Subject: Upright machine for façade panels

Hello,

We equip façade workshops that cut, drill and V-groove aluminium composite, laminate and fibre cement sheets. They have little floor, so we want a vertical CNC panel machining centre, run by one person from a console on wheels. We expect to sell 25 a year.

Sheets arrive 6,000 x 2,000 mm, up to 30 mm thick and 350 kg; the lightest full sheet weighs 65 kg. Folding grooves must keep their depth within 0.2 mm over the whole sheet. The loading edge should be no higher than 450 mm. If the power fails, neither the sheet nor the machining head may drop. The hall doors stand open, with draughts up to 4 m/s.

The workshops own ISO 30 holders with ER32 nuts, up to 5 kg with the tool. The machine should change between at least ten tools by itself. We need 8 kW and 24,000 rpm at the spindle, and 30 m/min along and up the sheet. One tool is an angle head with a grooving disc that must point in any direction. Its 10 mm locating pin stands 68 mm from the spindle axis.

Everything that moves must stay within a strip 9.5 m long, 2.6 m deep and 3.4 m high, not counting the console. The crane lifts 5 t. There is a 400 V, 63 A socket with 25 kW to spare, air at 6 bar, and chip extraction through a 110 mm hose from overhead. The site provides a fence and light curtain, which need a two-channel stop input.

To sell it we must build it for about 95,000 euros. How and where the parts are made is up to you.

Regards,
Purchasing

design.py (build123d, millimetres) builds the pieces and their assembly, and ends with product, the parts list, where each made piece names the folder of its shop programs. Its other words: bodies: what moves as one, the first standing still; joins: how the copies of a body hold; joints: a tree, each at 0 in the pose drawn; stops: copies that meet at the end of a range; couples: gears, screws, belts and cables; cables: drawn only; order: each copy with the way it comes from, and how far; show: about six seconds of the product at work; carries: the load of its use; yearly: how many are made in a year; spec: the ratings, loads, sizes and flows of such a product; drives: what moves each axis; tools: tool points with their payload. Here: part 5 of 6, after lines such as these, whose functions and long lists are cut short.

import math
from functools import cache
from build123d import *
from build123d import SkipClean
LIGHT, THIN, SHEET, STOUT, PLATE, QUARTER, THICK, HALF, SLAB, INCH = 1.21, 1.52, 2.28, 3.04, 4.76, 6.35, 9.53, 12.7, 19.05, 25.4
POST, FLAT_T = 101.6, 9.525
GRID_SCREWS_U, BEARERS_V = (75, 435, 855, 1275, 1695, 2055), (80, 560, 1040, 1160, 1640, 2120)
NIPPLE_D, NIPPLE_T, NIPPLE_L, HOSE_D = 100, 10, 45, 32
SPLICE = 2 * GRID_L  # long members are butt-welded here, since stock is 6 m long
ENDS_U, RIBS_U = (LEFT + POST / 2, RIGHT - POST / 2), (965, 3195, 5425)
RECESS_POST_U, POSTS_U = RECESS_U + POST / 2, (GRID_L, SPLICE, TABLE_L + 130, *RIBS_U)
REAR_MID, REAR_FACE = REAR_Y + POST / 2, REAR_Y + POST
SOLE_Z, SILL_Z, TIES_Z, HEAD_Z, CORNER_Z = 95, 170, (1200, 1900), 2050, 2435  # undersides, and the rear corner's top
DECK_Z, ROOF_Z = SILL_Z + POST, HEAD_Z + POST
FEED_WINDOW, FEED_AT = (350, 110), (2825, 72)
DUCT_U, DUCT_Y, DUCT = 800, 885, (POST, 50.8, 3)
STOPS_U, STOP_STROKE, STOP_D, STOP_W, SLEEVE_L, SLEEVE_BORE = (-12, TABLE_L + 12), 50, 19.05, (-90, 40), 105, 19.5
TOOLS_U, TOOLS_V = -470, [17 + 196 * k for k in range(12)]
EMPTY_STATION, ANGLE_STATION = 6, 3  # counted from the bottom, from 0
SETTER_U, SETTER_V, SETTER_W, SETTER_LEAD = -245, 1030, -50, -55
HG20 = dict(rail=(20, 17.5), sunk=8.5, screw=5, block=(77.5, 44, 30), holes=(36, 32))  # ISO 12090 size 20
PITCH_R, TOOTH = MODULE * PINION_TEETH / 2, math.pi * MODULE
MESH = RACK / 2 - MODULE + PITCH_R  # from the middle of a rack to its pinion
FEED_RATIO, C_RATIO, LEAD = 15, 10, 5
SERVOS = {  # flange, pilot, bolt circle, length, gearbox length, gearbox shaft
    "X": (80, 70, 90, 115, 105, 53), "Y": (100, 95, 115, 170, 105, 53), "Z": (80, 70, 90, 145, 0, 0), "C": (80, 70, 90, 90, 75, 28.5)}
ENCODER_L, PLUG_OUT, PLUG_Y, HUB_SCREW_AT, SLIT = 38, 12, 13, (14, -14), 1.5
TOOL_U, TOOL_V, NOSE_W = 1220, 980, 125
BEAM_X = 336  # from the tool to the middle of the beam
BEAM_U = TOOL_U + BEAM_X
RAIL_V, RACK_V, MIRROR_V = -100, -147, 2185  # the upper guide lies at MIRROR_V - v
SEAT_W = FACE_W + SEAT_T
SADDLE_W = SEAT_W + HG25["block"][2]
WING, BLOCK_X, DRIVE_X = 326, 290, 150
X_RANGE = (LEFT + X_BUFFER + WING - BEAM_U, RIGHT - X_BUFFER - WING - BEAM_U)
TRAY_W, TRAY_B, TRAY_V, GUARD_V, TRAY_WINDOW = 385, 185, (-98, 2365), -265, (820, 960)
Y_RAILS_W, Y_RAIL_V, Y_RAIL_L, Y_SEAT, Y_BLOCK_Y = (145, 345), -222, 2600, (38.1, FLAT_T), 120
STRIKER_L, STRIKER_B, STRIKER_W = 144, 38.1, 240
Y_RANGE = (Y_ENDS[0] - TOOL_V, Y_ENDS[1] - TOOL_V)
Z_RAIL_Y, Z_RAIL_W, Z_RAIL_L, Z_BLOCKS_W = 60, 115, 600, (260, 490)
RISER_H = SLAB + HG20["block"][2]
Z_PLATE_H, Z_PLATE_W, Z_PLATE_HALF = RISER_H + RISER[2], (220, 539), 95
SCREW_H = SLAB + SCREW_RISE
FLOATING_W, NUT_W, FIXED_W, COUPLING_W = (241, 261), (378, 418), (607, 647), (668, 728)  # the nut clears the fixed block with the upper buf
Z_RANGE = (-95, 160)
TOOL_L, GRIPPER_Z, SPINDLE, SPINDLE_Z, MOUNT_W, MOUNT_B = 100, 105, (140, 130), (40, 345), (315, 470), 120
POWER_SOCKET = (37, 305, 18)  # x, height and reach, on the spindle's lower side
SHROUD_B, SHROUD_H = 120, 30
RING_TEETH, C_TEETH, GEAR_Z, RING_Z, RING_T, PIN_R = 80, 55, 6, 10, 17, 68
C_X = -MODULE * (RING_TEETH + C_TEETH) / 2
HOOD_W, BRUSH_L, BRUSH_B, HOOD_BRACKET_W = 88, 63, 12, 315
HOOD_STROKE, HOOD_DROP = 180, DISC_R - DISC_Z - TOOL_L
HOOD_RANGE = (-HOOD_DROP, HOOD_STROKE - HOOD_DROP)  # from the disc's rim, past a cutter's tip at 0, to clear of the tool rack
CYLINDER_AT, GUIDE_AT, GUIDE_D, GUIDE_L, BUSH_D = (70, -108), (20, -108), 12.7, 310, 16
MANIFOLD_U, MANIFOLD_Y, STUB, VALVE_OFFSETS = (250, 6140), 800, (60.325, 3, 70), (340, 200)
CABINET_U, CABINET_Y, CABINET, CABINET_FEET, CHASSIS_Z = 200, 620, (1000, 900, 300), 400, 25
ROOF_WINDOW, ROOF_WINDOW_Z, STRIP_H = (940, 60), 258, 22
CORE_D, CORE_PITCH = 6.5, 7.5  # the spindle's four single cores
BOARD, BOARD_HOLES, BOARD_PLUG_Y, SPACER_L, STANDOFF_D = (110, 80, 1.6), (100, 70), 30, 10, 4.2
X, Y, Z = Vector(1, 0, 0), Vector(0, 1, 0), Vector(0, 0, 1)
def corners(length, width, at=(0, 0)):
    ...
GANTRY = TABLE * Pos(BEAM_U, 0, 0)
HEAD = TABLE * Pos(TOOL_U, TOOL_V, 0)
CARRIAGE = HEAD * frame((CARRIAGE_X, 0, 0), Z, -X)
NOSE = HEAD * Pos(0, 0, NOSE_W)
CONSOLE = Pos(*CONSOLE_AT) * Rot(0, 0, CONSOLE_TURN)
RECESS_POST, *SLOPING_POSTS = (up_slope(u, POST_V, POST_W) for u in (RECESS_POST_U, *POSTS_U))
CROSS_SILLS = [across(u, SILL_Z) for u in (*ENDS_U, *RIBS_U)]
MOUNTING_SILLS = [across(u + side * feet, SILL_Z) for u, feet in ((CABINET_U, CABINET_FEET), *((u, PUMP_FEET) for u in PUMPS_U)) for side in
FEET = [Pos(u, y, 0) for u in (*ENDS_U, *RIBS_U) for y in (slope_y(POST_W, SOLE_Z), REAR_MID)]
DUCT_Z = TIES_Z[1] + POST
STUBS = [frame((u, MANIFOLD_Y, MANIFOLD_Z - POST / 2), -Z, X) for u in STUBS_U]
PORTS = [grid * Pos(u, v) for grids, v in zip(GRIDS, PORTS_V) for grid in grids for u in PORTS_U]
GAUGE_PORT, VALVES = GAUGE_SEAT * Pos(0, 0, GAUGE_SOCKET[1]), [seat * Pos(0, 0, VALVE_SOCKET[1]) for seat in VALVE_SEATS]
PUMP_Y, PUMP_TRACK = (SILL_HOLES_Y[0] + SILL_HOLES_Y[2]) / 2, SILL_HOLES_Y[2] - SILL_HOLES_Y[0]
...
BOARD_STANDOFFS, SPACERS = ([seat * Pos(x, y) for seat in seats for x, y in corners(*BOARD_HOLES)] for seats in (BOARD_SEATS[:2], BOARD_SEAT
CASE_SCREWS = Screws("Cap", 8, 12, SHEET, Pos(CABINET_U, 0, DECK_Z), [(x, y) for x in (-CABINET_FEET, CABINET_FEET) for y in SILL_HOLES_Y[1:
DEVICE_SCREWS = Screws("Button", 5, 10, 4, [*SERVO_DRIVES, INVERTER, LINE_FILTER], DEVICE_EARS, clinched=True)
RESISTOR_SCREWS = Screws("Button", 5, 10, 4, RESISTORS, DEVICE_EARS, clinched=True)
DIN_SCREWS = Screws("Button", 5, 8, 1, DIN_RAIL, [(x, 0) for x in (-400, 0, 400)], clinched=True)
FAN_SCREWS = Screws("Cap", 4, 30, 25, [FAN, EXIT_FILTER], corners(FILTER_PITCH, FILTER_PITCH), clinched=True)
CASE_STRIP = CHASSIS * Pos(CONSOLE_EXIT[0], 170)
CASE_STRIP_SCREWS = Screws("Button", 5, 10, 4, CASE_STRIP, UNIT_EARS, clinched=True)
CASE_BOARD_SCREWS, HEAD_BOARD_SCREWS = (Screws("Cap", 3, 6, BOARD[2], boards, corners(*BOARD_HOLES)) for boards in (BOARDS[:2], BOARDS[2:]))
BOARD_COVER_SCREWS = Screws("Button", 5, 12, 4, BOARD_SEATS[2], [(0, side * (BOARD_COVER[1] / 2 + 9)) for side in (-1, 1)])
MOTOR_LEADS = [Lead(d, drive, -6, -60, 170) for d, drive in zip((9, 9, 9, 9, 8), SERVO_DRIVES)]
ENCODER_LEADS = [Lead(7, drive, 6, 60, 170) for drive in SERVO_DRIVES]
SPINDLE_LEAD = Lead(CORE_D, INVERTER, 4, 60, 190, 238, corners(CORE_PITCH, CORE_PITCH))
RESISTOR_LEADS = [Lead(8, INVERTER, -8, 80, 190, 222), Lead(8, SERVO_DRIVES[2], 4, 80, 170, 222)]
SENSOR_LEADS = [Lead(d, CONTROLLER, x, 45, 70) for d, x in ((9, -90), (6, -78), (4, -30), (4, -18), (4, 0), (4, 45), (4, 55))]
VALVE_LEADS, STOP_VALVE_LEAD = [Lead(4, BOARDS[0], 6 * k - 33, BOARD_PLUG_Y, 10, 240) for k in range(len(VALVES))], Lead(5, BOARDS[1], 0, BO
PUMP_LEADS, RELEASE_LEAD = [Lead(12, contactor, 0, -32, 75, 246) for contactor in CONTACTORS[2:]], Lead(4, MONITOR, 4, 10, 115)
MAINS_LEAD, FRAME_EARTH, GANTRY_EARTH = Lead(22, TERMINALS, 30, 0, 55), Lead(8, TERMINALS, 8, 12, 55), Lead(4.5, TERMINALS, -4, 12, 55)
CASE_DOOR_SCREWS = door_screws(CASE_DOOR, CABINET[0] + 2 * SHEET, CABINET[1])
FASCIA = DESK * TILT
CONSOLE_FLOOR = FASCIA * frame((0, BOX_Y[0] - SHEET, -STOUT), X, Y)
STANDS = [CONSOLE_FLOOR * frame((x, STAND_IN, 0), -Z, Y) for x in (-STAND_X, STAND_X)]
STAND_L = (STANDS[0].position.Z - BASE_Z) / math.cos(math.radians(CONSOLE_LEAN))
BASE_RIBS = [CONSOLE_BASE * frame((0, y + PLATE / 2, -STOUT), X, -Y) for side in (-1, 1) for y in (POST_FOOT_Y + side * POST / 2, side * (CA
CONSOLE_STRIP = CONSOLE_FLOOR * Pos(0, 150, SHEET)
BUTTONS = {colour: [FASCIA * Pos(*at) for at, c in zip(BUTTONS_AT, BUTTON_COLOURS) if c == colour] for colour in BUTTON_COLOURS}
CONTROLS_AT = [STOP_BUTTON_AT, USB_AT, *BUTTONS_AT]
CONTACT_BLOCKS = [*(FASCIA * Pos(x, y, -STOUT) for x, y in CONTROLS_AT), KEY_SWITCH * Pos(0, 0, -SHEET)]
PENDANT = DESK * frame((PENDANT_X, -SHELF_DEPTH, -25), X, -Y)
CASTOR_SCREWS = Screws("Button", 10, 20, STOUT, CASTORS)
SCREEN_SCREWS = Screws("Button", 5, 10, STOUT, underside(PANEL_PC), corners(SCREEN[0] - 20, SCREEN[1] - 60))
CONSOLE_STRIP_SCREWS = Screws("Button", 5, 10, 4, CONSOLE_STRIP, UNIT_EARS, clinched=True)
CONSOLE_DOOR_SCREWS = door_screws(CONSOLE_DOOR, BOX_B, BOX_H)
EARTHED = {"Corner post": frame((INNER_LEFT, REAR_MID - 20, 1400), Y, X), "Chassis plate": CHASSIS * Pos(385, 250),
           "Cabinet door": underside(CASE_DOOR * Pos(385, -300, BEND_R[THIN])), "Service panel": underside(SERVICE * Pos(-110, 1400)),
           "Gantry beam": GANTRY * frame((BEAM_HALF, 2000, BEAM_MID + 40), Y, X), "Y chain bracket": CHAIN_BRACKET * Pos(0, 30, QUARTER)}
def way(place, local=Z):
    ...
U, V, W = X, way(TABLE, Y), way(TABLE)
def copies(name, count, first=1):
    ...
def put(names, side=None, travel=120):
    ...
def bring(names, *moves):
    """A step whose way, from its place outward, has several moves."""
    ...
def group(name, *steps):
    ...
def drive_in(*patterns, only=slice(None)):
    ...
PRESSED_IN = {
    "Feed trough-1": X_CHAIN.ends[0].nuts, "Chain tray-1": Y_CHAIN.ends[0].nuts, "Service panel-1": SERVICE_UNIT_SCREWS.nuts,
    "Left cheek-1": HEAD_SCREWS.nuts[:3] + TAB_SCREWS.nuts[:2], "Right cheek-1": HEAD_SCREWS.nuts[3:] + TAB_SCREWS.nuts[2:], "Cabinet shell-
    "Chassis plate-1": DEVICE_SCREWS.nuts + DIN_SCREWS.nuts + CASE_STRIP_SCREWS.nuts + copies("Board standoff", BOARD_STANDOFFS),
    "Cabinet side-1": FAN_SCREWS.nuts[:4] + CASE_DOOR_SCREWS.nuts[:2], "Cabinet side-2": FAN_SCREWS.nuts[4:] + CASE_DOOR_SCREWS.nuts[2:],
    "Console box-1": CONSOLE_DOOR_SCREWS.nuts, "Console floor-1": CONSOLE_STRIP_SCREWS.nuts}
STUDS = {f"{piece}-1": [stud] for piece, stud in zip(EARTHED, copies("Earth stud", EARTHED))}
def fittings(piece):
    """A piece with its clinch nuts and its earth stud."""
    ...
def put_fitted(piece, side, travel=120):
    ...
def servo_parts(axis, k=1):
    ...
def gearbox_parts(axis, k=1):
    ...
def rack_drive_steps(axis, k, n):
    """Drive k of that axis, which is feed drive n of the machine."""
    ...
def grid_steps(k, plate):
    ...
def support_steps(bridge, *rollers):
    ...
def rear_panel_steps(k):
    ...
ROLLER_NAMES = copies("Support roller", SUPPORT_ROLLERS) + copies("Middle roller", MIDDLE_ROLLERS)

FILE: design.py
FRAME_STEPS = [
    put("Long bottom beam-1"), put("Short bottom beam-1", U), put(["Recess post-1", *copies("Sloping post", SLOPING_POSTS)], V),
    put("Long top beam-1", V), put("Short top beam-1", V), put("Left end post-1", -U), put("Right end post-1", U), put(copies("Front leg", 3), -V),
    put(copies("Cross sill", CROSS_SILLS) + copies("Mounting sill", MOUNTING_SILLS) + copies("Lower tie", 3) + copies("Upper tie", 3), Y),
    group("manifold", put("Manifold-1"), put("Tube cap-5", -X), put("Tube cap-6", X), put(copies("Inlet stub", 2), -Z),
          put(["Gauge socket-1", *copies("Valve socket", VALVES)], Z)),
    put("@manifold", Y, 400), put("Cable duct-1", Y, 300),
    put("Long rear beam-1", Y), put("Short rear beam-1", Y), put(copies("Rear post", 3) + copies("Rear leg", 3), Y, 200), put("Long rear beam-2", Y, 200),
    put("Short rear beam-2", Y, 200), *put_fitted("Corner post-1", Y, 200), put("Corner post-2", Y, 200),
    put(copies("Tube cap", 2), V), put(copies("Tube cap", 2, 3), Y, 200), put("End gusset-1", -X), put("End gusset-2", X), put(copies("Foot pad", FEET), -Z, 40),
    *put_fitted("Feed trough-1", Y, 300), put(copies("Chain trough", 3), Y, 300), put(copies("Chain roller post", CHAIN_POSTS), Z),
    put(copies("Long bearer", 6), W), put(copies("Short bearer", 6), W), put(copies("End bearer", 2), W), put(copies("Long rail seat", 2), W),
    put(copies("Short rail seat", 2) + copies("Home cam", 2), W), put(copies("Stop sleeve", 2), -W), put("Setter bracket-1", W, 200),
    *(step for k in range(1, len(FEET) + 1) for step in (
        group(f"foot {k}", put([f"Levelling foot-{k}", f"Foot stud-{k}"]), put(f"Foot locknut-{k}", Z, 60)), put(f"@foot {k}", -Z, 50))),
    put(copies("X rail", 2), W), *drive_in(X_RAIL_SCREWS), put(copies("X rack", 2), W), *drive_in(X_RACK_SCREWS),
]
DIN_DEVICES = ["Controller-1", "Power supply-1", "Safety relay-1", "Standstill monitor-1", "Terminal block-1", *copies("Contactor", 4), *copies("Breaker", 4)]
PLANT_STEPS = [
    bring("Recess panel-1", -3 * W, 2500 * V), bring(RECESS_SCREWS.names, -30 * W, 150 * X, 1200 * Y), put("Setter grommet-1", W, 250), put("Trough grommet-1", Y, 60),
    put(copies("Stop cylinder", 2) + copies("Stop piston", 2), -W), put(copies("Stop pin", 2), W), put(copies("Stop sensor", 2), V, 60),
    put(copies("Zone valve", VALVES) + ["Tube fitting-1"], Z, 40), put(copies("Vacuum pump", 2), Y, 800), *drive_in(PUMP_SCREWS),
    group("cabinet", *fittings("Cabinet shell-1"), *put_fitted("Chassis plate-1", Y, 350), *put_fitted("Cabinet side-1", -X), put("Tie bar-1", Y),
          *put_fitted("Cabinet side-2", X), put(["Roof grommet-1", "Cord grip-1", *copies("Braking resistor", 2)], Z),
          put("Cabinet fan-1", -X), put("Exit filter-1", X), *drive_in(RESISTOR_SCREWS, FAN_SCREWS)),
    bring("@cabinet", 10 * Z, 500 * Y), *drive_in(CASE_SCREWS),
    put(["DIN rail-1", "Spindle inverter-1", "Line filter-1", "Terminal strip-1", *copies("Servo drive", SERVO_DRIVES)], Y, 450),
    *drive_in(DEVICE_SCREWS, DIN_SCREWS, CASE_STRIP_SCREWS), put(DIN_DEVICES + copies("Valve board", 2), Y, 450), *drive_in(CASE_BOARD_SCREWS),
    put("Door seal-1", Y, 200), *put_fitted("Cabinet door-1", Y, 200), *drive_in(CASE_DOOR_SCREWS),
]
TABLE_STEPS = [
    *(step for k, plate in enumerate(copies("Lower grid plate", 3) + copies("Upper grid plate", 3)) for step in grid_steps(k, plate)), *drive_in(GRID_SCREWS),
    *(step for k, bridge in enumerate(copies("Roller bridge", ROLLER_BRIDGES), 1) for step in support_steps(bridge, k)),
    put(copies("Support bridge", BRIDGES) + ["Bridge prop-1"], W),
    *support_steps("Long bridge-1", len(ROLLERS) - 1, len(ROLLERS)),
    *drive_in(BRIDGE_SCREWS, PROP_SCREWS),
    put(["Left face panel-1", "Right face panel-1", *copies("Skirt", 3)], W), *drive_in(FACE_SCREWS, SKIRT_SCREWS),
    put("Tool setter-1", W), *drive_in(SETTER_SCREWS),
]
GANTRY_STEPS = [
    put(copies("X block", 4), -U, 2600),
    group("lower saddle", put("Saddle-1"), put("Pinion guard-1", -W)), put("@lower saddle", W),
    group("upper saddle", put("Saddle-2"), put(["Pinion guard-2", "Chain arm-1"], -W), *drive_in(ARM_SCREWS)), put("@upper saddle", V, 300),
    *drive_in(X_BLOCK_SCREWS), put(copies("Dowel", 4), W),
    group("beam", *fittings("Gantry beam-1"), put("Lower beam cap-1", -V), put("Upper beam cap-1", Z), put(copies("Pedestal", 2), -W), put(copies("Gantry foot", 2), -W),
          put(copies("Wedge", 2), -U, 300), put(copies("Wedge", 2, 3), U, 300), put(copies("Y rail seat", 2), -U), put(copies("Switch cam", 2), W)),
    put("@beam", W), *drive_in(FOOT_BOLTS), put(copies("Y rail", 2) + copies("Y stop", 2), -U), *drive_in(Y_RAIL_SCREWS, Y_STOP_SCREWS),
    put("Y buffer-1", V), put("Y buffer-2", -V), put("Y rack-1", W), *drive_in(Y_RACK_SCREWS), put(copies("Y block", 4), V, 1800),
    *rack_drive_steps("X", 1, 1), *rack_drive_steps("X", 2, 2),
    put("Lubricator-1", V, 200), put(copies("Home switch", 2), W), *drive_in(LUBRICATOR_SCREWS, HOME_SCREWS),
    *put_fitted("Chain tray-1", W, 300), put("Drive guard-1", W, 300), *drive_in(TRAY_SCREWS, GUARD_SCREWS),
    put("Y chain-1", W), *drive_in(Y_CHAIN.ends[0]),
]
SLIDE_STEPS = [
    put(copies("Z block", 4)), put(copies("Block riser", 4), -U), put("Z plate-1", -U), *drive_in(Z_BLOCK_SCREWS), put("Nut housing-1", U), *drive_in(HOUSING_SCREWS),
    put(["Z chain arm-1", "Oil distributor-2", *copies("Dowel", 2, 7)], -U), *drive_in(Z_ARM_SCREWS, Z_OILER_SCREWS),
]
SPINDLE_STEPS = [
    put("Spindle plate-1"), put(["Spindle dowel-1", "Diamond pin-1"], -U), put("Spindle mount-1", -U), put(["Spindle-1", "Spindle shaft-1", "Drawbar gripper-1"], -U),
    *drive_in(SPINDLE_SCREWS), put("Spindle fan-1", W), *drive_in(SPINDLE_FAN_SCREWS),
]
CARRIAGE_STEPS = [
    put("Carriage plate-1"), put(copies("Z rail", 2), -U), *drive_in(Z_RAIL_SCREWS), put("@Z slide", W, 600),
    put(["Ball screw-1", "Ball nut-1"], W, 520), *drive_in(NUT_SCREWS),
    group("floating end", put("Floating block-1"), put(["Floating inner ring-1", "Floating outer ring-1"], W), put("Buffer-1", W)), put("@floating end", -W, 220),
    *drive_in(FLOATING_SCREWS), put("Fixed block-1", W, 150), put(copies("Dowel", 2, 5), U), *drive_in(FIXED_SCREWS),
    *(put([f"Thrust inner ring-{k}", f"Thrust outer ring-{k}"], W, 150) for k in (1, 2)), put("Bearing cap-1", W), *drive_in(CAP_SCREWS),
    put("Screw locknut-1", W), put("Coupling-1", W), put("Motor bracket-1", W), *drive_in(BRACKET_SCREWS), put("Buffer-2", -W, 30),
    put(servo_parts("Z"), W), *drive_in(Z_MOTOR_SCREWS), put("Limit sensor-2", U), put("Jam nut-2", U),
    put(["Y striker-1", "Drive shelf-1"], U), put("Shelf gusset-1", V), *drive_in(STRIKER_SCREWS, SHELF_SCREWS, GUSSET_SCREWS, GUSSET_FOOT_SCREWS),
    *put_fitted("Y chain bracket-1", W), put(["Valve block-2", "Head IO module-1", *copies("Board spacer", SPACERS)], W),
    put("Oil distributor-1", -U), put("Valve board-3", W), *drive_in(CHAIN_BRACKET_SCREWS, HEAD_UNIT_SCREWS, HEAD_BOARD_SCREWS),
    put("Board cover-1", W), *drive_in(BOARD_COVER_SCREWS),
]
HEAD_STEPS = [
    put("@head", -U, 800), *drive_in(Y_BLOCK_SCREWS, Y_CHAIN.ends[1]), *rack_drive_steps("Y", 1, 3), put("Limit sensor-1", W), put("Jam nut-1", W),
]
C_AXIS_STEPS = [
    group("C unit", put("C housing-1"), put("Grease nipple-1", W), put(gearbox_parts("C"), W), *drive_in(C_DRIVE.face_screws), put("C key-1", -U, 20), put("C pinion-1", -W),
          put("End washer-1", -W), *drive_in(C_END_SCREW), put(servo_parts("C"), W), *drive_in(C_DRIVE.motor_screws, C_DRIVE.hub_screw)),
    put("@C unit", -W, 300), *drive_in(C_HOUSING_SCREWS),
    group("C ring", put("C ring gear-1"), put(["C inner ring-1", "C outer ring-1"], -W)), put("@C ring", -W), put("Retaining ring-1", -W),
    put(copies("Cover spacer", 2), -W), group("C cover", put("C gear cover-1"), put("C seal-1", W)), put("@C cover", -W), *drive_in(C_COVER_SCREWS),
]
LIFT_STEPS = [
    put("Hood bracket-1", -V), put("Hood bracket-2", V), *drive_in(HOOD_BRACKET_SCREWS),
    put(copies("Guide bush", 2), W, 40), put(copies("Hood cylinder", 2) + copies("Hood piston", 2), W, 300), put("Hood sensor-1", -V, 60),
]
HOOD_STEPS = [
    put(copies("Rod nut", 2), -W, 30), put(copies("Guide rod", 2), W, 320),
    group("hood", put("Hood plate-1"), put("Brush-1", -W), put(["Dust duct-1", "Hood collar-1"], W), *drive_in(BRUSH_SCREWS, DUST_SCREWS, COLLAR_SCREWS)),
    put("@hood", -W, 200), *drive_in(GUIDE_SCREWS), put(copies("Rod nut", 2, 3), -W, 20),
]
TOOL_STEP = put(["Tool holder-1", "Pull stud-1"], -U, 600)
COVER_STEPS = [
    put(["Z chain-1", *copies("Cover stay", STAYS)], -V), *drive_in(*Z_CHAIN.ends),
    group("left cheek", *fittings("Left cheek-1"), put(copies("Cover standoff", 2), U)), put("@left cheek", W, 700),
    *put_fitted("Right cheek-1", U), *drive_in(LEFT_CHEEK_SCREWS, RIGHT_CHEEK_SCREWS),
    group("head cover", put("Head cover-1"), put("Head window-1", -W, 700)), put("@head cover", W, 700), *drive_in(HEAD_SCREWS, TAB_SCREWS, STAY_SCREWS),
]
FINAL_STEPS = [
    put(copies("Chain roller", 2), Z),
    {"put": ["X chain-1"], "in_place": "threaded"}, *drive_in(*X_CHAIN.ends),  # rolled out in its trough link by link
    put(copies("End stop", 2), -U), put(copies("End stop", 2, 3), U), *drive_in(END_STOP_SCREWS), put(copies("X buffer", 2), U), put(copies("X buffer", 2, 3), -U),
    group("tool rack", put("Tool bar-1"), put(copies("Fork bracket", FORKS), W), put(copies("Tool fork", FORKS), W),
          put(copies("Fork washer", FORK_SCREWS.seats), W), *drive_in(FORK_SCREWS)),
    put("@tool rack", W), *drive_in(TOOL_BAR_SCREWS),
    put(copies("Tool holder", len(HOLDERS) - 1, 2) + copies("Pull stud", len(HOLDERS) - 1, 2), U, 100),
    put(["Angle head-1", "Angle head collar-1", "Angle head stud-1"], U, 100),
    put(["End cover-1", "Rating plate-1"], -X), put("End cover-2", X), *put_fitted("Service panel-1", Y),
    *drive_in(HANGERS), *(step for k in range(len(REAR_PANELS)) for step in rear_panel_steps(k + 1)),
    put(["Vacuum switch-1", "Main switch-1", "Supply inlet-1", "Air regulator-1", "Valve block-1"], Y),
    *drive_in(END_COVER_SCREWS, REAR_SCREWS, SERVICE_SCREWS, SERVICE_POST_SCREWS, SERVICE_UNIT_SCREWS),
]
FRONT, CONSOLE_RIGHT = way(FASCIA), way(CONSOLE, X)

CONSOLE_STEPS = [
    put("Console base-1"), put(copies("Base rib", BASE_RIBS), -Z), put(copies("Console post", 2), Z), *put_fitted("Console floor-1", Z), *put_fitted("Console box-1", Z),
    put(copies("Shelf rib", 2), FRONT), put("Console desk-1", FRONT, 400), put(copies("Console grommet", 2), -Z),
    *(bring(names, 20 * way(CONSOLE_FLOOR), -300 * FRONT) for names in ([*copies("Cord grip", 2, 2), "Terminal strip-2"], CONSOLE_STRIP_SCREWS.names)),
    put(copies("Castor fork", 4) + copies("Castor wheel", 4), -Z), *drive_in(CASTOR_SCREWS), put(["Panel PC-1", "Screen glass-1"], FRONT), *drive_in(SCREEN_SCREWS),
    put(["Stop button-1", "USB socket-1", *(name for colour, places in BUTTONS.items() for name in copies(f"{colour} button", places))], FRONT),
    put("Key switch-1", -CONSOLE_RIGHT), put(copies("Contact block", CONTROLS_AT), -FRONT, 200), put(f"Contact block-{len(CONTACT_BLOCKS)}", CONSOLE_RIGHT, 30),
    put("Console door-1", -FRONT), *drive_in(CONSOLE_DOOR_SCREWS), put(["Keyboard-1", "Mouse-1"], Z, 60), put(["Pendant-1", "Pendant stop button-1"], way(PENDANT)),
]
ORDER = [*FRAME_STEPS, *PLANT_STEPS, *TABLE_STEPS, *GANTRY_STEPS, group("Z slide", *SLIDE_STEPS),
         group("head", *CARRIAGE_STEPS), *HEAD_STEPS, group("spindle unit", *SPINDLE_STEPS, *C_AXIS_STEPS, *LIFT_STEPS, *HOOD_STEPS),
         put("@spindle unit", -U, 300), *drive_in(SPINDLE_PLATE_SCREWS), TOOL_STEP, *COVER_STEPS, *FINAL_STEPS,
         group("console", *CONSOLE_STEPS), put("@console", -X)]


# ================================================================ Bodies, joins and joints
def put_in(*steps):
    return [name for step in steps for name in (put_in(*step["steps"]) if "group" in step else step["put"]) if not name.startswith("@")]


GEARED = [("x lower", "X", 1, "gantry", X_DRIVES[0]), ("x upper", "X", 2, "gantry", X_DRIVES[1]), ("y", "Y", 1, "carriage", Y_DRIVE), ("c", "C", 1, "z slide", C_DRIVE)]
SHAFTS = {
    **{f"{name} pinion": [f"{axis} gearbox output-{k}", f"Key-{n + 1}", f"Pinion-{n + 1}", *drive.end_screw.names] for n, (name, axis, k, _, drive) in enumerate(GEARED[:3])},
    "c pinion": ["C gearbox output-1", "C key-1", "C pinion-1", "End washer-1", *C_END_SCREW.names],
    **{f"{name} rotor": [f"{axis} rotor-{k}", f"{axis} gearbox input-{k}", *drive.hub_screw.names] for name, axis, k, _, drive in GEARED},
    "z screw": ["Ball screw-1", "Floating inner ring-1", *copies("Thrust inner ring", 2), "Screw locknut-1", "Coupling-1", "Z rotor-1"],
    "spindle shaft": ["Spindle shaft-1", "Drawbar gripper-1", "Tool holder-1", "Pull stud-1"],
    "c ring": ["C ring gear-1", "C outer ring-1"],
    "hood": put_in(*HOOD_STEPS) + copies("Hood piston", 2),
    "left stop": ["Stop piston-1", "Stop pin-1"],
    "right stop": ["Stop piston-2", "Stop pin-2"],
}
BODIES = {"frame": [], "gantry": [], "carriage": [], "z slide": [], **SHAFTS}
for link, names in (("z slide", put_in(*SLIDE_STEPS, *SPINDLE_STEPS, *C_AXIS_STEPS, *LIFT_STEPS)
                     + ["Ball nut-1", *NUT_SCREWS.names, *SPINDLE_PLATE_SCREWS.names, *Z_CHAIN.ends[1].names]),
                    ("carriage", put_in(*CARRIAGE_STEPS, *HEAD_STEPS, *COVER_STEPS) + copies("Y block", 4)), ("gantry", put_in(*GANTRY_STEPS) + X_CHAIN.ends[1].names)):
    BODIES[link] = [name for name in names if not any(name in taken for taken in BODIES.values())]
ON_THE_SLIDE = [name for body in ("z slide", "hood", "c ring", "c pinion", "c rotor", "spindle shaft") for name in BODIES[body]
                if name not in Z_CHAIN.ends[1].names + TOOL_STEP["put"]]
TOOL_STEP["aside"] = {name: list(W * (Z_RANGE[1] + HOOD_RANGE[1] * (name in BODIES["hood"]))) for name in ON_THE_SLIDE}  # the Z slide comes down on the tool


def joined(how, first, *others):
    return [[first, other, how] for other in others]


def paired(how, firsts, seconds):
    return [[a, b, how] for a, b in zip(firsts, seconds)]


def span(u):
    return "Long" if u <= SPLICE else "Short"


END_POST_NAMES = ["Left end post-1", "Right end post-1"]
RIB_POSTS = copies("Sloping post", 3, 4)
WELDS = [  # MAG fillet and butt welds
    *(["Long " + name, "Short " + name, "weld"] for name in ("bottom beam-1", "top beam-1", *copies("rear beam", 2), *copies("bearer", 6))),
    *(join for k, (post, size) in enumerate(zip(END_POST_NAMES, ("Long", "Short")), 1) for join in (
        *joined("weld", post, f"{size} bottom beam-1", f"{size} top beam-1", f"Cross sill-{k}", f"Tube cap-{k}", f"End gusset-{k}", f"Foot pad-{2 * k - 1}"),
        *joined("weld", f"Corner post-{k}", *copies(f"{size} rear beam", 2), f"Cross sill-{k}", f"Tube cap-{k + 2}", f"End gusset-{k}", f"Foot pad-{2 * k}"),
        *joined("weld", f"End bearer-{k}", *copies(f"{size} bearer", 6)),
        *joined("weld", f"Long rail seat-{k}", *(f"{length} {('bottom', 'top')[k - 1]} beam-1" for length in ("Long", "Short"))),
        [f"Stop sleeve-{k}", f"{size} bearer-1", "weld"])),
    *(join for k, u in enumerate(POSTS_U, 1)
      for join in joined("weld", f"Sloping post-{k}", f"{span(u)} bottom beam-1", f"{span(u)} top beam-1", *copies(f"{span(u)} bearer", BEARERS_V))),
    *(join for k, (u, post) in enumerate(zip(RIBS_U, RIB_POSTS), 1) for join in (
        *joined("weld", f"{span(u)} bottom beam-1", f"Front leg-{k}", f"Cross sill-{k + 2}"),
        *joined("weld", f"{span(u)} rear beam-1", f"Rear leg-{k}", f"Cross sill-{k + 2}", f"Rear post-{k}"),
        *joined("weld", f"Rear post-{k}", f"{span(u)} rear beam-2", f"Lower tie-{k}", f"Upper tie-{k}"),
        *joined("weld", post, f"Lower tie-{k}", f"Upper tie-{k}"),
        *paired("weld", (f"Front leg-{k}", f"Rear leg-{k}", f"Lower tie-{k}"), (f"Foot pad-{2 * k + 3}", f"Foot pad-{2 * k + 4}", "Manifold-1")))),
    *(join for k, sill in enumerate(MOUNTING_SILLS, 1)
      for join in joined("weld", f"Mounting sill-{k}", *(f"{span(sill.position.X)} {beam} beam-1" for beam in ("bottom", "rear")))),
    *paired("weld", copies("Short rail seat", 2), ("Short bottom beam-1", "Long top beam-1")),
    *paired("weld", copies("Chain roller post", CHAIN_POSTS), ["Chain trough-1"] * 2 + ["Feed trough-1"] * 2),
    *paired("weld", copies("End bearer", 2), ("Recess post-1", "Right end post-1")),
    *joined("weld", "Recess post-1", "Setter bracket-1", "Long bottom beam-1", "Long top beam-1"),
    *joined("weld", "Manifold-1", *copies("Tube cap", 2, 5), *copies("Inlet stub", 2), *copies("Valve socket", VALVES), "Gauge socket-1"),
    *joined("weld", "Cable duct-1", *copies("Upper tie", 2)), *joined("weld", "Left end post-1", *copies("Home cam", 2)),
    *joined("weld", "Long rear beam-2", "Feed trough-1", *copies("Chain trough", 2)), ["Short rear beam-2", "Chain trough-3", "weld"],
    *joined("weld", "Tool bar-1", *copies("Fork bracket", FORKS)), *paired("weld", copies("Saddle", 2), copies("Pinion guard", 2)),
    *joined("weld", "Gantry beam-1", "Lower beam cap-1", "Upper beam cap-1", *copies("Pedestal", 2), *copies("Y rail seat", 2), *copies("Switch cam", 2)),
    *(join for k in (1, 2) for join in (*joined("weld", f"Gantry foot-{k}", f"Pedestal-{k}", f"Wedge-{k}", f"Wedge-{k + 2}"),
                                        *joined("weld", f"Pedestal-{k}", f"Wedge-{k}", f"Wedge-{k + 2}"))),
    *joined("weld", "Left cheek-1", *copies("Cover standoff", 2)), *joined("weld", "Cabinet shell-1", "Chassis plate-1", *copies("Cabinet side", 2)),
    *joined("weld", "Tie bar-1", *copies("Cabinet side", 2)), *joined("weld", "Console base-1", *copies("Console post", 2), *copies("Base rib", BASE_RIBS)),
    *joined("weld", "Console floor-1", "Console box-1", *copies("Console post", 2)),
    *joined("weld", "Console desk-1", "Console box-1", *copies("Shelf rib", 2)), *paired("weld", copies("Console post", 2), copies("Shelf rib", 2)),
]
RACK_HOLDERS = iter(copies("Tool holder", len(HOLDERS) - 1, 2))
JOINS = [
    *WELDS,
    *(join for how, fitted in (("weld", STUDS), ("press", PRESSED_IN)) for piece, names in fitted.items() for join in joined(how, piece, *names)),
    *paired("press", copies("Dowel", 8), copies("Saddle", 2) * 2 + ["Carriage plate-1"] * 2 + ["Z plate-1"] * 2),
    *joined("press", "Spindle plate-1", "Spindle dowel-1", "Diamond pin-1"),
    *(join for k, roller in enumerate(ROLLER_NAMES) for join in joined("press", roller, *copies("Roller bearing", 2, 2 * k + 1))),
    *paired("snap", ["Hood sensor-1", *copies("Stop sensor", 2)], ["Hood cylinder-1", *copies("Stop cylinder", 2)]),
    *paired("press", copies("Guide bush", 2), copies("Hood bracket", 2)),
    ["Floating inner ring-1", "Ball screw-1", "press"], ["C inner ring-1", "Spindle-1", "press"],  # k5 seats as sold, drawn at nominal size
    ["C outer ring-1", "C ring gear-1", "glue"],  # retaining compound
    *([f"{axis} gearbox input-{k}", f"{axis} rotor-{k}", "clamp"] for _, axis, k, *_ in GEARED), *joined("clamp", "Coupling-1", "Ball screw-1", "Z rotor-1"),
    ["Drawbar gripper-1", "Pull stud-1", "clamp"],  # disc springs draw the taper home, and the taper carries the torque
    *([f"Tool fork-{k + 1}", "Angle head-1" if k == ANGLE_STATION else next(RACK_HOLDERS), "snap"] for k in range(len(FORKS)) if k != EMPTY_STATION),
    *([device, "DIN rail-1", "snap"] for device in DIN_DEVICES), *paired("snap", copies("Cord grip", 3), ["Cabinet shell-1", *["Console floor-1"] * 2]),
    ["Head window-1", "Head cover-1", "glue"], ["Screen glass-1", "Panel PC-1", "glue"], ["C seal-1", "C gear cover-1", "glue"], ["Rating plate-1", "End gusset-1", "glue"],
    *paired("rests", sorted(copies("Chain roller", 2) * 2), copies("Chain roller post", CHAIN_POSTS)),
    ["Pendant-1", "Console desk-1", "magnet"], ["Keyboard-1", "Console desk-1", "rests"], ["Mouse-1", "Console desk-1", "rests"],
]


def joint(name, kind, on, moves, place, axis=W, **more):
    return {"name": name, "type": kind, "on": on, "moves": moves, "at": list(place.position), "axis": list(axis), **more}


RAISED = {"z": Z_RANGE[1], "hood": HOOD_RANGE[1]}
AT_THE_RACK = {"hood": HOOD_RANGE[1], "y": TOOLS_V[EMPTY_STATION] - TOOL_V, "x": TOOLS_U + 80 - TOOL_U}
OVER_THE_RECESS = {**AT_THE_RACK, "x": SETTER_U - TOOL_U}
# The energy chains roll on their link pins; each is listed as one piece that flexes
# Support and chain rollers, castor swivels and castor wheels turn freely, and have no joints here
# The console stands on the floor by itself and is tied to the machine by its cable only; it is counted with the frame
JOINTS = [
    joint("x", "slide", "frame", "gantry", GANTRY * Pos(0, RAIL_V, SADDLE_W), U, range=X_RANGE, flexes="X chain-1", after=RAISED),
    joint("y", "slide", "gantry", "carriage", CARRIAGE * Pos(STRIKER_W, 0), V, range=Y_RANGE, flexes="Y chain-1", after={"hood": HOOD_RANGE[1]}),
    joint("z", "slide", "carriage", "z slide", on_screw(NUT_W[1]), range=Z_RANGE, flexes="Z chain-1", after=OVER_THE_RECESS),
    joint("spindle", "hinge", "z slide", "spindle shaft", NOSE),
    joint("c", "hinge", "z slide", "c ring", RING_BEARING, range=(-180, 180)),
    joint("hood", "slide", "z slide", "hood", HOOD_CYLINDERS[0], range=HOOD_RANGE, after={"z": HOOD_DROP}),  # the angle head holds the slide so much higher
    *(joint(f"{side} stop", "slide", "frame", f"{side} stop", place, range=(-STOP_STROKE, 0)) for side, place in zip(("left", "right"), STOP_CYLINDERS)),
    joint("z screw", "hinge", "carriage", "z screw", THRUST_BEARINGS[1]),
    *(joint(f"{name} {shaft}", "hinge", link, f"{name} {shaft}", place)
      for name, _, _, link, drive in GEARED for shaft, place in (("pinion", drive.place), ("rotor", drive.motor))),
]
ROLLING = math.degrees(1 / PITCH_R)
COUPLES = [
    {"follows": "x lower pinion", "drive": "x", "ratio": ROLLING, "between": ["Pinion-1", "X rack-1"]},
    {"follows": "x upper pinion", "drive": "x", "ratio": -ROLLING, "between": ["Pinion-2", "X rack-2"]},
    {"follows": "y pinion", "drive": "y", "ratio": ROLLING, "between": ["Pinion-3", "Y rack-1"]},
    {"follows": "z screw", "drive": "z", "ratio": -360 / LEAD, "between": ["Ball screw-1", "Ball nut-1"], "unit": True},
    {"follows": "c pinion", "drive": "c", "ratio": -RING_TEETH / C_TEETH, "between": ["C pinion-1", "C ring gear-1"]},
    *({"follows": f"{name} rotor", "drive": f"{name} pinion", "ratio": C_RATIO if axis == "C" else FEED_RATIO,
       "between": [f"{axis} gearbox input-{k}", f"{axis} gearbox output-{k}"], "unit": True} for name, axis, k, *_ in GEARED),
]
END_OF_TRAVEL = [{"joint": name, "at": at, "between": pair} for name, ends, pairs in (
    ("x", X_RANGE, (["Saddle-1", "X buffer-1"], ["Saddle-1", "X buffer-3"])),
    ("y", Y_RANGE, (["Y striker-1", "Y buffer-1"], ["Y striker-1", "Y buffer-2"])),
    ("z", Z_RANGE, (["Nut housing-1", "Buffer-1"], ["Z plate-1", "Buffer-2"])),
    ("hood", HOOD_RANGE, (["Hood piston-1", "Hood cylinder-1"],) * 2),
    ("left stop", (-STOP_STROKE, 0), (["Stop piston-1", "Stop cylinder-1"],) * 2),
    ("right stop", (-STOP_STROKE, 0), (["Stop piston-2", "Stop cylinder-2"],) * 2)) for at, pair in zip(ends, pairs)]
DRIVES = [
    {"joint": "x", "by": ["X motor-1", "X rotor-1"], "rated": 2500, "peak": 7000, "speed": 500},  # both X motors run in step and give half each
    {"joint": "y", "by": ["Y motor-1", "Y rotor-1"], "rated": 2500, "peak": 3000, "speed": 500, "brake": True},  # the servo drive's torque limit spares the pinion shaft
    {"joint": "z", "by": ["Z motor-1", "Z rotor-1"], "rated": 2500, "peak": 6000, "speed": 167, "brake": True},
    {"joint": "spindle", "by": ["Spindle-1", "Spindle shaft-1"], "rated": 6.4, "peak": 7.6, "speed": 144000},
    {"joint": "c", "by": ["C motor-1", "C rotor-1"], "rated": 17, "peak": 48, "speed": 360},
    {"joint": "hood", "by": ["Hood cylinder-1", "Hood piston-1"], "rated": 490, "peak": 490, "speed": 300},  # both cylinders at 6 bar, half each
    *({"joint": f"{side} stop", "by": [f"Stop cylinder-{k}", f"Stop piston-{k}"], "rated": 240, "peak": 240, "speed": 200} for k, side in enumerate(("left", "right"), 1)),
]


# ================================================================ Cables and hoses
# A cable is drawn as one line for all its cores, without its plugs and without the ties in the duct and at both ends of each chain
ORANGE, GREEN, GREY_PVC, BLUE, AMBER, RUBBER = "#e0812f plastic", "#5f9a3c plastic", "#8a8d91 plastic", "#2f86c9 plastic", "#b9a053 plastic", "black rubber"
GREEN_YELLOW = "#9db32f plastic"
WIRE_D = {1.5: 3, 2.5: 3.6, 6: 4.5, 16: 8}  # H07V-K single cores: mm2, outside diameter
WORLD = Location()
GAP_X, GAP_Y, C_CABLES_W = 43, -165, (404, 390)  # on the Z slide all cables pass between guide rod and cylinder, clear of the extraction hose


def via(body, place, *points):
    """Corners of a cable's way on one body; a fourth number is that corner's radius."""
    return [(body, (place * Pos(*p[:3])).position, p[3] if len(p) > 3 else 0) for p in points]


def lay(d, finish, *legs):
    """A cable that runs straight from corner to corner and takes each with a radius of a good three diameters."""
    stations = [station for leg in legs for station in leg]
    ways = [(b[1] - a[1]).normalized() for a, b in zip(stations, stations[1:])]
    through = [(*stations[0][:2], ways[0])]
    for (body, corner, radius), before, after in zip(stations[1:], ways, ways[1:]):
        reach = (radius or 3.2 * d) * math.tan(math.radians(before.get_angle(after)) / 2)
        through += [(body, corner - before * reach, before), (body, corner + after * reach, after)][:1 + (reach > 0.5)]
    through.append((*stations[-1][:2], ways[-1]))
    return {"d": d, "finish": finish, "through": [[body, [round(v, 2) for v in at], [round(v, 4) for v in heading]] for body, at, heading in through]}


def four_cores(finish, *legs):
    """Four single cores that lie two by two along one way."""
    middle, cores = lay(CORE_D + CORE_PITCH, finish, *legs)["through"], []
    for a, b in corners(CORE_PITCH, CORE_PITCH):
        before = Vector(middle[0][2])
        side, through = X * a + X.cross(before) * b, []
        for body, at, heading in middle:
            after = Vector(heading)
            side -= (before + after) * (side.dot(after) / (1 + before.dot(after)))
            through.append([body, [round(v, 2) for v in Vector(at) + side], heading])
            before = after
        cores.append({"d": CORE_D, "finish": finish, "through": through})
    return cores


def chain_lane(chain, fixed, moving, z, layer=0):
    r = chain.radius + layer
    return via(fixed, chain.place, (-chain.runs[0], -r, z), (r, -r, z, r - 1), (r, r, z, r - 1)) + via(moving, chain.place, (-chain.runs[1], r, z))


def from_cabinet(lead, above=25):
    """From a terminal to the front of the cabinet, and up through its roof."""
    return via("frame", WORLD, tuple(lead.terminal), tuple(lead.corner), (lead.corner.X, lead.corner.Y, DECK_Z + CABINET[1] + above))


def from_service_panel(unit, x, y, depth=130):
    return via("frame", unit, (x, y, 0), (x, y, -depth))


def to_gantry(lane, start):
    """Along the duct and through the X chain, then over the top of the beam. Fourteen lanes count from the front and the left; a thin lead takes a half."""
    side, a, b = 12 * lane - 78, 13 * (lane % 5), 14 * int(lane / 5)
    y, z, feed = DUCT_Y - 17 + a, DUCT_Z + 12 + b, FEED_AT[0] - side
    return [*start, *via("frame", WORLD, (start[-1][1].X, y, z), (feed, y, z), (feed, y, X_CHAIN_Z[0] + 12), (feed, X_CHAIN_Y + side, X_CHAIN_Z[0] + 4)),
            *chain_lane(X_CHAIN, "frame", "gantry", -side), *via("gantry", WORLD, (BEAM_U - 235, X_CHAIN_Y + side, X_CHAIN_Z[1])),
            *via("gantry", GANTRY, (a - 165, 2492 + 0.7 * b, -30 - a / 2, 300), (a / 2 - 35, 2505 + 0.7 * b, 150 - a, 300), (150 + side / 2, 2445 + 0.7 * b, 300 - a / 2))]


def behind_tray(lane, end):
    x = Y_CHAIN_X + 12 * (lane - 5)
    return via("gantry", GANTRY, (x, TRAY_V[1] + 15, TRAY_W - 35), (x, end, TRAY_W - 35))


def through_y_chain(lane, y, w=None):
    """Down the gantry and through the Y chain to y in the head, and from there to the level w."""
    side, level = 12 * (lane - 5), TRAY_W + CHAIN_H / 2
    x = BEAM_X + Y_CHAIN_X + side
    return [*behind_tray(lane, TRAY_WINDOW[1]), *via("gantry", GANTRY, (Y_CHAIN_X + side, TRAY_WINDOW[0] + 10, level)),
            *chain_lane(Y_CHAIN, "gantry", "carriage", -side), *via("carriage", HEAD, (x, y, level + 2 * Y_CHAIN_R), *[(x, y, w)] * bool(w))]


def to_head(lane, start, y, w=None):
    return to_gantry(lane, start) + through_y_chain(lane, y, w)


def to_slide(side, w, layer=0):
    """Through the Z chain, and back to the level w beside the spindle; layer counts outward from the chain's middle."""
    y = Z_CHAIN_Y + side
    return [*via("carriage", HEAD, (Z_CHAIN_X[1] + layer, y, 500)), *chain_lane(Z_CHAIN, "carriage", "z slide", -side, layer), *via("z slide", HEAD, (Z_CHAIN_X[0] - layer, y, w))]


def to_c_motor(encoder):
    flange, _, _, length, gearbox, _ = SERVOS["C"]
    x, y, w = C_X + (-PLUG_Y if encoder else PLUG_Y), flange / 2 + PLUG_OUT, C_CABLES_W[encoder]
    return [(GAP_X, GAP_Y, w), (GAP_X, -80, w), (x, -80, w), (x, y, w), (x, y, NOSE_W + SPINDLE_Z[0] + gearbox + length)]


def servo_cables(encoder):
    """The five power cables, or the five encoder cables."""
    leads = ENCODER_LEADS if encoder else MOTOR_LEADS

    def start(k):
        return from_cabinet(leads[k])

    def plug(body, motor, size, rise):
        flange, _, _, length, *_ = SERVOS[size]
        return via(body, motor * Pos(flange / 2 + PLUG_OUT, PLUG_Y if encoder else -PLUG_Y, length), (0, 0, rise), (0, 0, 0))

    lower, upper, y, z, c = (11, 13, 8, 9, 5) if encoder else (10, 12, 3, 4, 1)
    over = 15 * encoder
    return [lay(lead.d, GREEN if encoder else ORANGE, *legs) for lead, legs in zip(leads, (
        (to_gantry(lower, start(0)), behind_tray(lower, -40), plug("gantry", X_DRIVES[0].motor, "X", 80 + over)),
        (to_gantry(upper, start(1)), plug("gantry", X_DRIVES[1].motor, "X", 65 + over)),
        (to_head(y, start(2), 62, 805 + over), plug("carriage", Y_DRIVE.motor, "Y", 60 + over)),
        (to_head(z, start(3), 0, 945 + over), plug("carriage", Z_MOTOR, "Z", 60 + over)),
        (to_head(c, start(4), -100, 500), to_slide(-28 + 9 * encoder, C_CABLES_W[encoder]), via("z slide", HEAD, *to_c_motor(encoder)))))]


def head_hose(k, *corners):
    """From the head's valve block to the Z slide: hoses 0 to 3 from the two twin ports of the hood valve, 4 and 5 from a valve each."""
    x, y = (-29 + 6 * (k // 2), -20 + 12 * (k % 2)) if k < 4 else (26 * (k - 4), -20)
    return lay(4, BLUE, via("carriage", HEAD_VALVES, (x, y, 60), (x, y, 80 + 5 * k)), via("carriage", HEAD, (400, -135 + 5 * k, 520)),
               to_slide(7 + 4.4 * k, 475), via("z slide", HEAD, *corners))


def hood_hoses(k, w):
    """To one end of both hood cylinders."""
    x, y = CYLINDER_AT[0], -CYLINDER_AT[1] - 28
    return [head_hose(k, (x + 28 + 5 * k, -y - 12, 490 + 25 * k), (x + 5, 14 - y, w + 50 - 90 * k), (x, 14 - y, w), (x, -y, w)),
            head_hose(k + 2, (-12, -100 + 6 * k, 500), (-x - 5, -y + 6 * k, 490), (-x - 5 * k, y - 14, 490 + 35 * k), (-x, y - 14, w), (-x, y, w))]


def oil_tube(k, w, end):
    x = STRIKER_W - 27 + 18 * k
    return lay(4, AMBER, via("carriage", CARRIAGE, (x, -186, SLAB + 11), (x, -320, SLAB + 11, 25), (w, -320, -8, 25), (w, end, -8)))


def between_blocks(k):
    """From the tee on a left X block to the right one."""
    return lay(4, AMBER, via("gantry", X_BLOCKS[2 + k], (42, 0, 30)), via("gantry", X_BLOCKS[k], (-42, 0, 30)))


def to_x_pinion(k):
    """From the tee on a right X block, to drip on the pinion's teeth."""
    way_on = [(BLOCK_X - 42, RAIL_V - 17), (DRIVE_X + 70, RAIL_V - 17), (DRIVE_X + 8, RACK_V - MESH + 24)]
    return lay(4, AMBER, via("gantry", GANTRY, *((x, MIRROR_V - v if k else v, SEAT_W + w) for (x, v), w in zip(way_on, (30, 30, 26.5)))))


def to_z_block(side, upper):
    """From the slide's distributor round the Z plate's edge to a block's side port."""
    y, edge, w = side * (9 if upper else 27), side * (Z_PLATE_HALF + 4 + 5 * upper), Z_PLATE_W[0] - 5 * upper
    front, port, end = Z_PLATE_H + SLAB + 11, RISER_H - 8, Z_BLOCKS_W[upper] + (-33 if upper else 33)
    return lay(4, AMBER, via("z slide", CARRIAGE, (Z_BLOCKS_W[0] - 26, y, front), (w, y, front), (w, edge, front), (w, edge, port), (end, edge, port),
                             (end, side * (Z_RAIL_Y + HG20["block"][1] / 2 - 1), port)))


def lug(piece, side, body="frame"):
    """Into one of the two lugs of a piece's earth stud."""
    return via(body, EARTHED[piece], (0, 55 * side, 5), (0, 18 * side, 5))


def stop_hose(k, end):
    y, port = 330 + 16 * k + 8 * end, -10 - end * (STOP_STROKE + 35)
    start = from_service_panel(STOP_VALVES, 16 * k - 12 + 8 * end, -8)
    return lay(6, BLUE, start, via("frame", WORLD, (start[-1][1].X, y, DECK_Z + 5), (STOPS_U[k] - 120, y, DECK_Z + 5)),
               via("frame", STOP_CYLINDERS[k], (0, -55, port), (0, -28, port)))


def stop_lead(k):
    start, y = from_cabinet(SENSOR_LEADS[5 + k], 75), 364 + 6 * k
    u, _, top = start[-1][1]
    return lay(4, RUBBER, start, via("frame", WORLD, (u, CABINET_Y - 20, top), (u, CABINET_Y - 20, DECK_Z + 3), (u, y, DECK_Z + 3), (STOPS_U[k] + 100 - 200 * k, y, DECK_Z + 3)),
               via("frame", STOP_CYLINDERS[k], (0, 22, -STOP_STROKE - 90), (0, 22, -STOP_STROKE - 33)))


def valve_lead(k, valve):
    start = from_cabinet(VALVE_LEADS[k])
    z = valve.position.Z + 94
    return lay(4, GREY_PVC, start, via("frame", WORLD, (start[-1][1].X, 867, z + 5 * k), (valve.position.X, 867, z + 5 * k)), via("frame", valve, (0, 45, 94), (0, 28, 94)))


def pump_cable(k, pump):
    start, y, z = from_cabinet(PUMP_LEADS[k]), 895 + 15 * k, TIES_Z[0] + POST + 8
    return lay(12, RUBBER, start, via("frame", WORLD, (start[-1][1].X, y, z), (pump.position.X - 250, y, z)), via("frame", pump, (-250, 0, 620), (-250, 0, 420)))


def jumper(d, finish, first, second, top):
    """A loop in front of two terminals, each given as a device and a point on it."""
    return lay(d, finish, via("frame", first[0], first[1:], (*first[1:3], top)), via("frame", second[0], (*second[1:3], top), second[1:]))


def phases(section, first, second, top):
    """Three single cores of that section in mm2, side by side."""
    d = WIRE_D[section]
    return [jumper(d, RUBBER, *((device, x + aside, y, z) for device, x, y, z in (first, second)), top + aside) for aside in (-d - 0.5, 0, d + 0.5)]


def up_the_post(k):
    return via("frame", STANDS[k], (STAND_L + 55, 0, 0), (-132, 0, 0))


def to_strip(x, y, rise):
    """Down onto the console's terminal strip."""
    return via("frame", CONSOLE_STRIP, (x, y, rise), (x, y, STRIP_H))


def with_panel(d, finish, start, unit, x, y):
    """From the cabinet to a unit on the service panel."""
    top, end = start[-1][1], from_service_panel(unit, x, y, 130 + x)[::-1]
    return lay(d, finish, start, via("frame", WORLD, (top.X, top.Y, top.Z + 50), (end[0][1].X, end[0][1].Y, top.Z + 50)), end)


TO_SPINDLE = [(POWER_SOCKET[0], y, NOSE_W + POWER_SOCKET[1]) for y in (GAP_Y, -SPINDLE[1] / 2 - POWER_SOCKET[2])]
SWITCH_ROW = sorted(CONTROLS_AT[2:], key=lambda at: (-at[1], at[0] if at[1] > 250 else -at[0]))
CABLES = [
    *servo_cables(False), *servo_cables(True),
    *four_cores(ORANGE, to_head(2, from_cabinet(SPINDLE_LEAD), -100, 500), to_slide(-8, TO_SPINDLE[0][2]), via("z slide", HEAD, *TO_SPINDLE)),
    lay(4, GREY_PVC, to_gantry(-0.5, from_cabinet(RELEASE_LEAD)), through_y_chain(9.6, -35), via("carriage", HEAD_VALVES, (0, 30, 137), (0, 30, 60))),
    lay(9, GREY_PVC, to_head(6, from_cabinet(SENSOR_LEADS[0]), 110), via("carriage", HEAD_IO, (-28, -15, 36))),
    lay(8, BLUE, to_head(7, from_service_panel(AIR_UNIT, -12, 10, 160), -60), via("carriage", HEAD_VALVES, (-85, 20, 137), (-85, 20, 14), (-42, 20, 14))),
    lay(6, RUBBER, to_gantry(0, from_cabinet(SENSOR_LEADS[1]))[:-3], via("gantry", LUBRICATOR, (117, 30, -40), (120, 20, 40), (43, 20, 40))),

    # On the gantry: home switches and oil
    lay(4, RUBBER, via("gantry", LUBRICATOR, (0, 37, 40), (0, 150, 40)), via("gantry", HOME_SWITCHES[1], (0, 0, 40), (0, 0, 12))),

    lay(4, RUBBER, via("gantry", LUBRICATOR, (43, -20, 50), (130, -20, 50)), via("gantry", GANTRY, (100, 2505, 80)), behind_tray(0, GUARD_V + 30),
        via("gantry", GANTRY, (100, GUARD_V + 30, 170), (0, -365, 200, 40), (-142, -296, 2), (-WING, -135, 2)),
        via("gantry", HOME_SWITCHES[0], (-6, -40, 30), (0, 0, 32), (0, 0, 12))),
    lay(4, AMBER, via("gantry", LUBRICATOR, (43, -10, 56), (136, -10, 56)), via("gantry", GANTRY, (100, 2511, 86)), behind_tray(0.4, GUARD_V + 24),
        via("gantry", GANTRY, (106, GUARD_V + 24, 160), (0, -350, 150, 40), (-20, -330, 0, 60), (-60, -305, -27)), via("gantry", X_BLOCKS[2], (60, -22, 30), (42, -17, 30))),
    lay(4, AMBER, via("gantry", LUBRICATOR, (-10, 37, 12), (-10, 160, 12), (-10, 160, -38), (-10, 80, -38)), via("gantry", X_BLOCKS[3], (75, 17, 30), (42, 17, 30))),
    *map(between_blocks, (0, 1)), *map(to_x_pinion, (0, 1)),
    lay(4, AMBER, via("gantry", LUBRICATOR, (43, 0, 62), (142, 0, 62)), via("gantry", GANTRY, (100, 2517, 92)), through_y_chain(7.5, -100, 480),
        via("carriage", HEAD, (400, -100, 480), (240, -188, 475)), via("carriage", OILER, (160, -28, 14), (90, 0, 14), (40, 0, 14))),

    # In the head; black sleeves keep the chips off the cables beside the spindle
    *(lay(d, RUBBER, via("z slide", HEAD, (Z_CHAIN_X[0], Z_CHAIN_Y + side, 496), (Z_CHAIN_X[0], Z_CHAIN_Y + side, way_on[0][2]), *way_on)) for d, side, way_on in (
        (18, -8, TO_SPINDLE), (11, -28, to_c_motor(0)), (10, -19, to_c_motor(1)))),
    *hood_hoses(0, HOOD_BRACKET_W + SLAB + 10), *hood_hoses(1, HOOD_BRACKET_W + SLAB + HOOD_STROKE + 45),
    *(head_hose(k, (x, -150, 485), (x, -SHROUD_B / 2, 485)) for k, x in ((4, GAP_X - 2), (5, GAP_X + 5))),  # tool release and taper blast
    lay(5, GREY_PVC, via("carriage", HEAD_IO, (0, -15, 36), (0, -15, 80)), via("carriage", HEAD, (400, -95, 530)), to_slide(2, 470),
        via("z slide", HEAD, (GAP_X - 9, GAP_Y, 482), (GAP_X - 9, -SHROUD_B / 2, 482))),
    lay(4, RUBBER, via("carriage", HEAD_IO, (28, 15, 36), (28, 15, 95)), via("carriage", HEAD, (400, -88, 538)), to_slide(8, 450, 6),
        via("z slide", HOOD_CYLINDERS[0], (0, 55, -116), (0, 28, -116))),
    lay(5, GREY_PVC, via("carriage", HEAD_IO, (28, -15, 36), (28, -15, 70)), via("carriage", BOARDS[2], (0, -BOARD_PLUG_Y, 60), (0, -BOARD_PLUG_Y, 10))),
    lay(3, RUBBER, via("z slide", SPINDLE_FAN * Pos(-30, -SHROUD_B / 2), (0, 0, -15), (0, -14, -15), (0, -14, 15), (0, 0, 15))),
    lay(5, GREY_PVC, via("carriage", BOARDS[2], (10, BOARD_PLUG_Y, 10), (10, BOARD_PLUG_Y, 90)), via("carriage", HEAD_VALVES, (0, 45, 100), (0, 45, 60))),
    lay(4, RUBBER, via("carriage", HEAD_IO, (-28, 15, 36), (-28, 15, 60)), via("carriage", SENSORS[0], (0, 0, 94), (0, 0, 62))),
    lay(4, RUBBER, via("carriage", HEAD_IO, (0, 15, 36), (0, 15, 212)), via("carriage", SENSORS[1], (0, 0, 230), (0, 0, 62))),
    *(oil_tube(k, w, end) for k, (w, end) in enumerate(((Y_RAILS_W[0], -162), (Y_RAILS_W[0] + 27, 120), (Y_RAILS_W[1] - 27, 120), (Y_RAILS_W[1], -162)))),
    lay(4, RUBBER, via("carriage", CARRIAGE, (STRIKER_W - 36, -172, SLAB + 11), (190, -385, SLAB + 11, 80), (400, -385, SLAB + 4, 80), (435, -190, SLAB + 4)),
        via("carriage", CARRIAGE, (435, -190, -20)), via("carriage", Y_DRIVE.place, (-30, 0, -34))),  # drips oil on the Y pinion
    lay(4, AMBER, via("carriage", OILER, (30, 0, 20), (30, 0, 42)), via("carriage", HEAD, (160, Z_CHAIN_Y + 16, 390), (Z_CHAIN_X[1] + 6, Z_CHAIN_Y + 16, 450)),
        to_slide(16, 365, 6), via("z slide", Z_OILER, (125, 45, 14), (125, 0, 14), (40, 0, 14))),
    *(to_z_block(side, upper) for side in (-1, 1) for upper in (0, 1)),
    lay(4, AMBER, via("z slide", Z_OILER, (-40, 0, 14), (-110, 0, 14)),
        via("z slide", CARRIAGE, (Z_BLOCKS_W[0], 110, SCREW_H), (NUT_W[1] + 5, 110, SCREW_H), (NUT_W[1] + 5, 29, SCREW_H))),  # to the ball nut

    # Vacuum, air and sensors on the frame
    # The vacuum hoses are pushed over their spigots and held by worm-drive clips; they are drawn butted
    *(lay(HOSE_D + 6, GREY_PVC, via("frame", valve, (0, -70, 45), (0, -280, 45)), via("frame", port, (0, 0, -NIPPLE_L - 150), (0, 0, -NIPPLE_L)))
      for valve, port in zip(VALVES, PORTS)),
    *(lay(66, GREY_PVC, via("frame", pump, (300, 40, 650), (300, 40, 725)), via("frame", stub, (STUB[2] + 75, 0, 0), (STUB[2], 0, 0))) for pump, stub in zip(PUMPS, STUBS)),
    *(valve_lead(k, valve) for k, valve in enumerate(sorted(VALVES, key=lambda valve: valve.position.X))),
    *(lay(66, GREY_PVC, via("frame", pump, (540, 0, 330), (760, 0, 330), (760, 0, 50 - DECK_Z), (760, REAR_FACE + 100 - PUMP_Y, 50 - DECK_Z)))
      for pump in PUMPS),  # the hot exhaust leaves under the rear beam
    *map(stop_lead, (0, 1)),
    *(pump_cable(k, pump) for k, pump in enumerate(PUMPS)),
    *(stop_hose(k, end) for k in (0, 1) for end in (0, 1)),
    lay(8, BLUE, from_service_panel(AIR_UNIT, 0, -12, 60), from_service_panel(STOP_VALVES, 0, 14, 60)[::-1]),
    with_panel(5, GREY_PVC, from_cabinet(STOP_VALVE_LEAD), STOP_VALVES, 14, 6), with_panel(4, RUBBER, from_cabinet(SENSOR_LEADS[2]), AIR_UNIT, 8, 10),
    lay(4, RUBBER, from_cabinet(SENSOR_LEADS[3]), via("frame", SETTER, (SETTER_LEAD, 0, -400), (SETTER_LEAD, 0, 25), (-25, 0, 25))),
    with_panel(4, RUBBER, from_cabinet(SENSOR_LEADS[4]), VACUUM_SWITCH, -16, 0),
    lay(6, BLUE, via("frame", GAUGE_PORT, (0, 0, 22), (0, 0, 300)), from_service_panel(VACUUM_SWITCH, 0, 0, 240)[::-1]),

    # Supply and cabinet
    lay(22, RUBBER, from_service_panel(INLET, 0, 0, 85), from_service_panel(MAIN_SWITCH, 0, -12, 85)[::-1]),
    lay(22, RUBBER, from_cabinet(MAINS_LEAD), via("frame", TERMINALS, (30, 860, 235)), from_service_panel(MAIN_SWITCH, 0, 12, 165)[::-1]),
    *phases(16, (TERMINALS, -35, -10, 55), (BREAKERS[3], 0, -32, 55), 130),
    *(core for k in range(3) for core in phases(16, (BREAKERS[k + 1], 0, -32, 55), (BREAKERS[k], 0, -32, 55), 100 + 10 * k)),
    *(core for ends in (
        ((BREAKERS[3], 0, 32, 55), (LINE_FILTER, 0, -60, 110)), ((LINE_FILTER, 0, 60, 110), (CONTACTORS[1], 0, 32, 75)),
        ((CONTACTORS[1], 10, -32, 75), (CONTACTORS[0], -10, -32, 75)), ((CONTACTORS[0], 10, 32, 75), (INVERTER, 0, -70, 190)),
        ((CONTACTORS[0], -10, 32, 75), (SERVO_DRIVES[4], 5, -77, 170)), *(((a, 5, -45, 170), (b, 5, -77, 170)) for a, b in zip(SERVO_DRIVES[1:], SERVO_DRIVES)))
      for core in phases(6, *ends, 220)),
    *(core for k in (1, 2) for core in phases(2.5, (BREAKERS[k], 0, 32, 55), (CONTACTORS[k + 1], 0, 32, 75), 160 + 15 * k)),
    *phases(1.5, (BREAKERS[0], 0, 32, 55), (SUPPLY, 20, 45, 105), 160), *phases(1.5, (INVERTER, 6, 42, 190), (MONITOR, 0, 38, 95), 205),
    *(jumper(8, RUBBER, (a, -7, -42, 170), (b, -7, -78, 170), 205) for a, b in zip(SERVO_DRIVES[1:], SERVO_DRIVES)),  # DC link, 2 x 2.5 mm2
    *(lay(lead.d, RUBBER, from_cabinet(lead, 90), via("frame", resistor, (0, -60, 90), (0, -60, 50))) for lead, resistor in zip(RESISTOR_LEADS, RESISTORS)),
    *(jumper(4, BLUE, *ends, 150) for ends in (
        ((SUPPLY, -25, -45, 105), (CONTROLLER, 85, -45, 70)), ((SUPPLY, 25, -45, 105), (SAFETY_RELAY, -10, -38, 95)),
        *(((SAFETY_RELAY, 10 * k, 10, 115), (CONTACTORS[k], 0, 0, 95)) for k in (0, 1)), ((SAFETY_RELAY, -10, 38, 95), (CONTROLLER, 85, 45, 70)),
        *(((CONTROLLER, 70, 10 * k - 25, 90), (CONTACTORS[k], 0, 0, 95)) for k in (2, 3)),
        ((SUPPLY, -12, -45, 105), (MONITOR, 0, -38, 95)), ((SUPPLY, 12, -45, 105), (CASE_STRIP, -10, 12, STRIP_H)), ((CONTROLLER, 40, -45, 70), (CASE_STRIP, -30, 12, STRIP_H)),
        *(((SAFETY_RELAY, 10 * k, -38, 95), (CASE_STRIP, 10 + 20 * k, 12, STRIP_H)) for k in (0, 1)),
        *(((CONTROLLER, 60 * k - 60, -45, 70), (BOARDS[k], 0, -BOARD_PLUG_Y, 10)) for k in (0, 1)))),
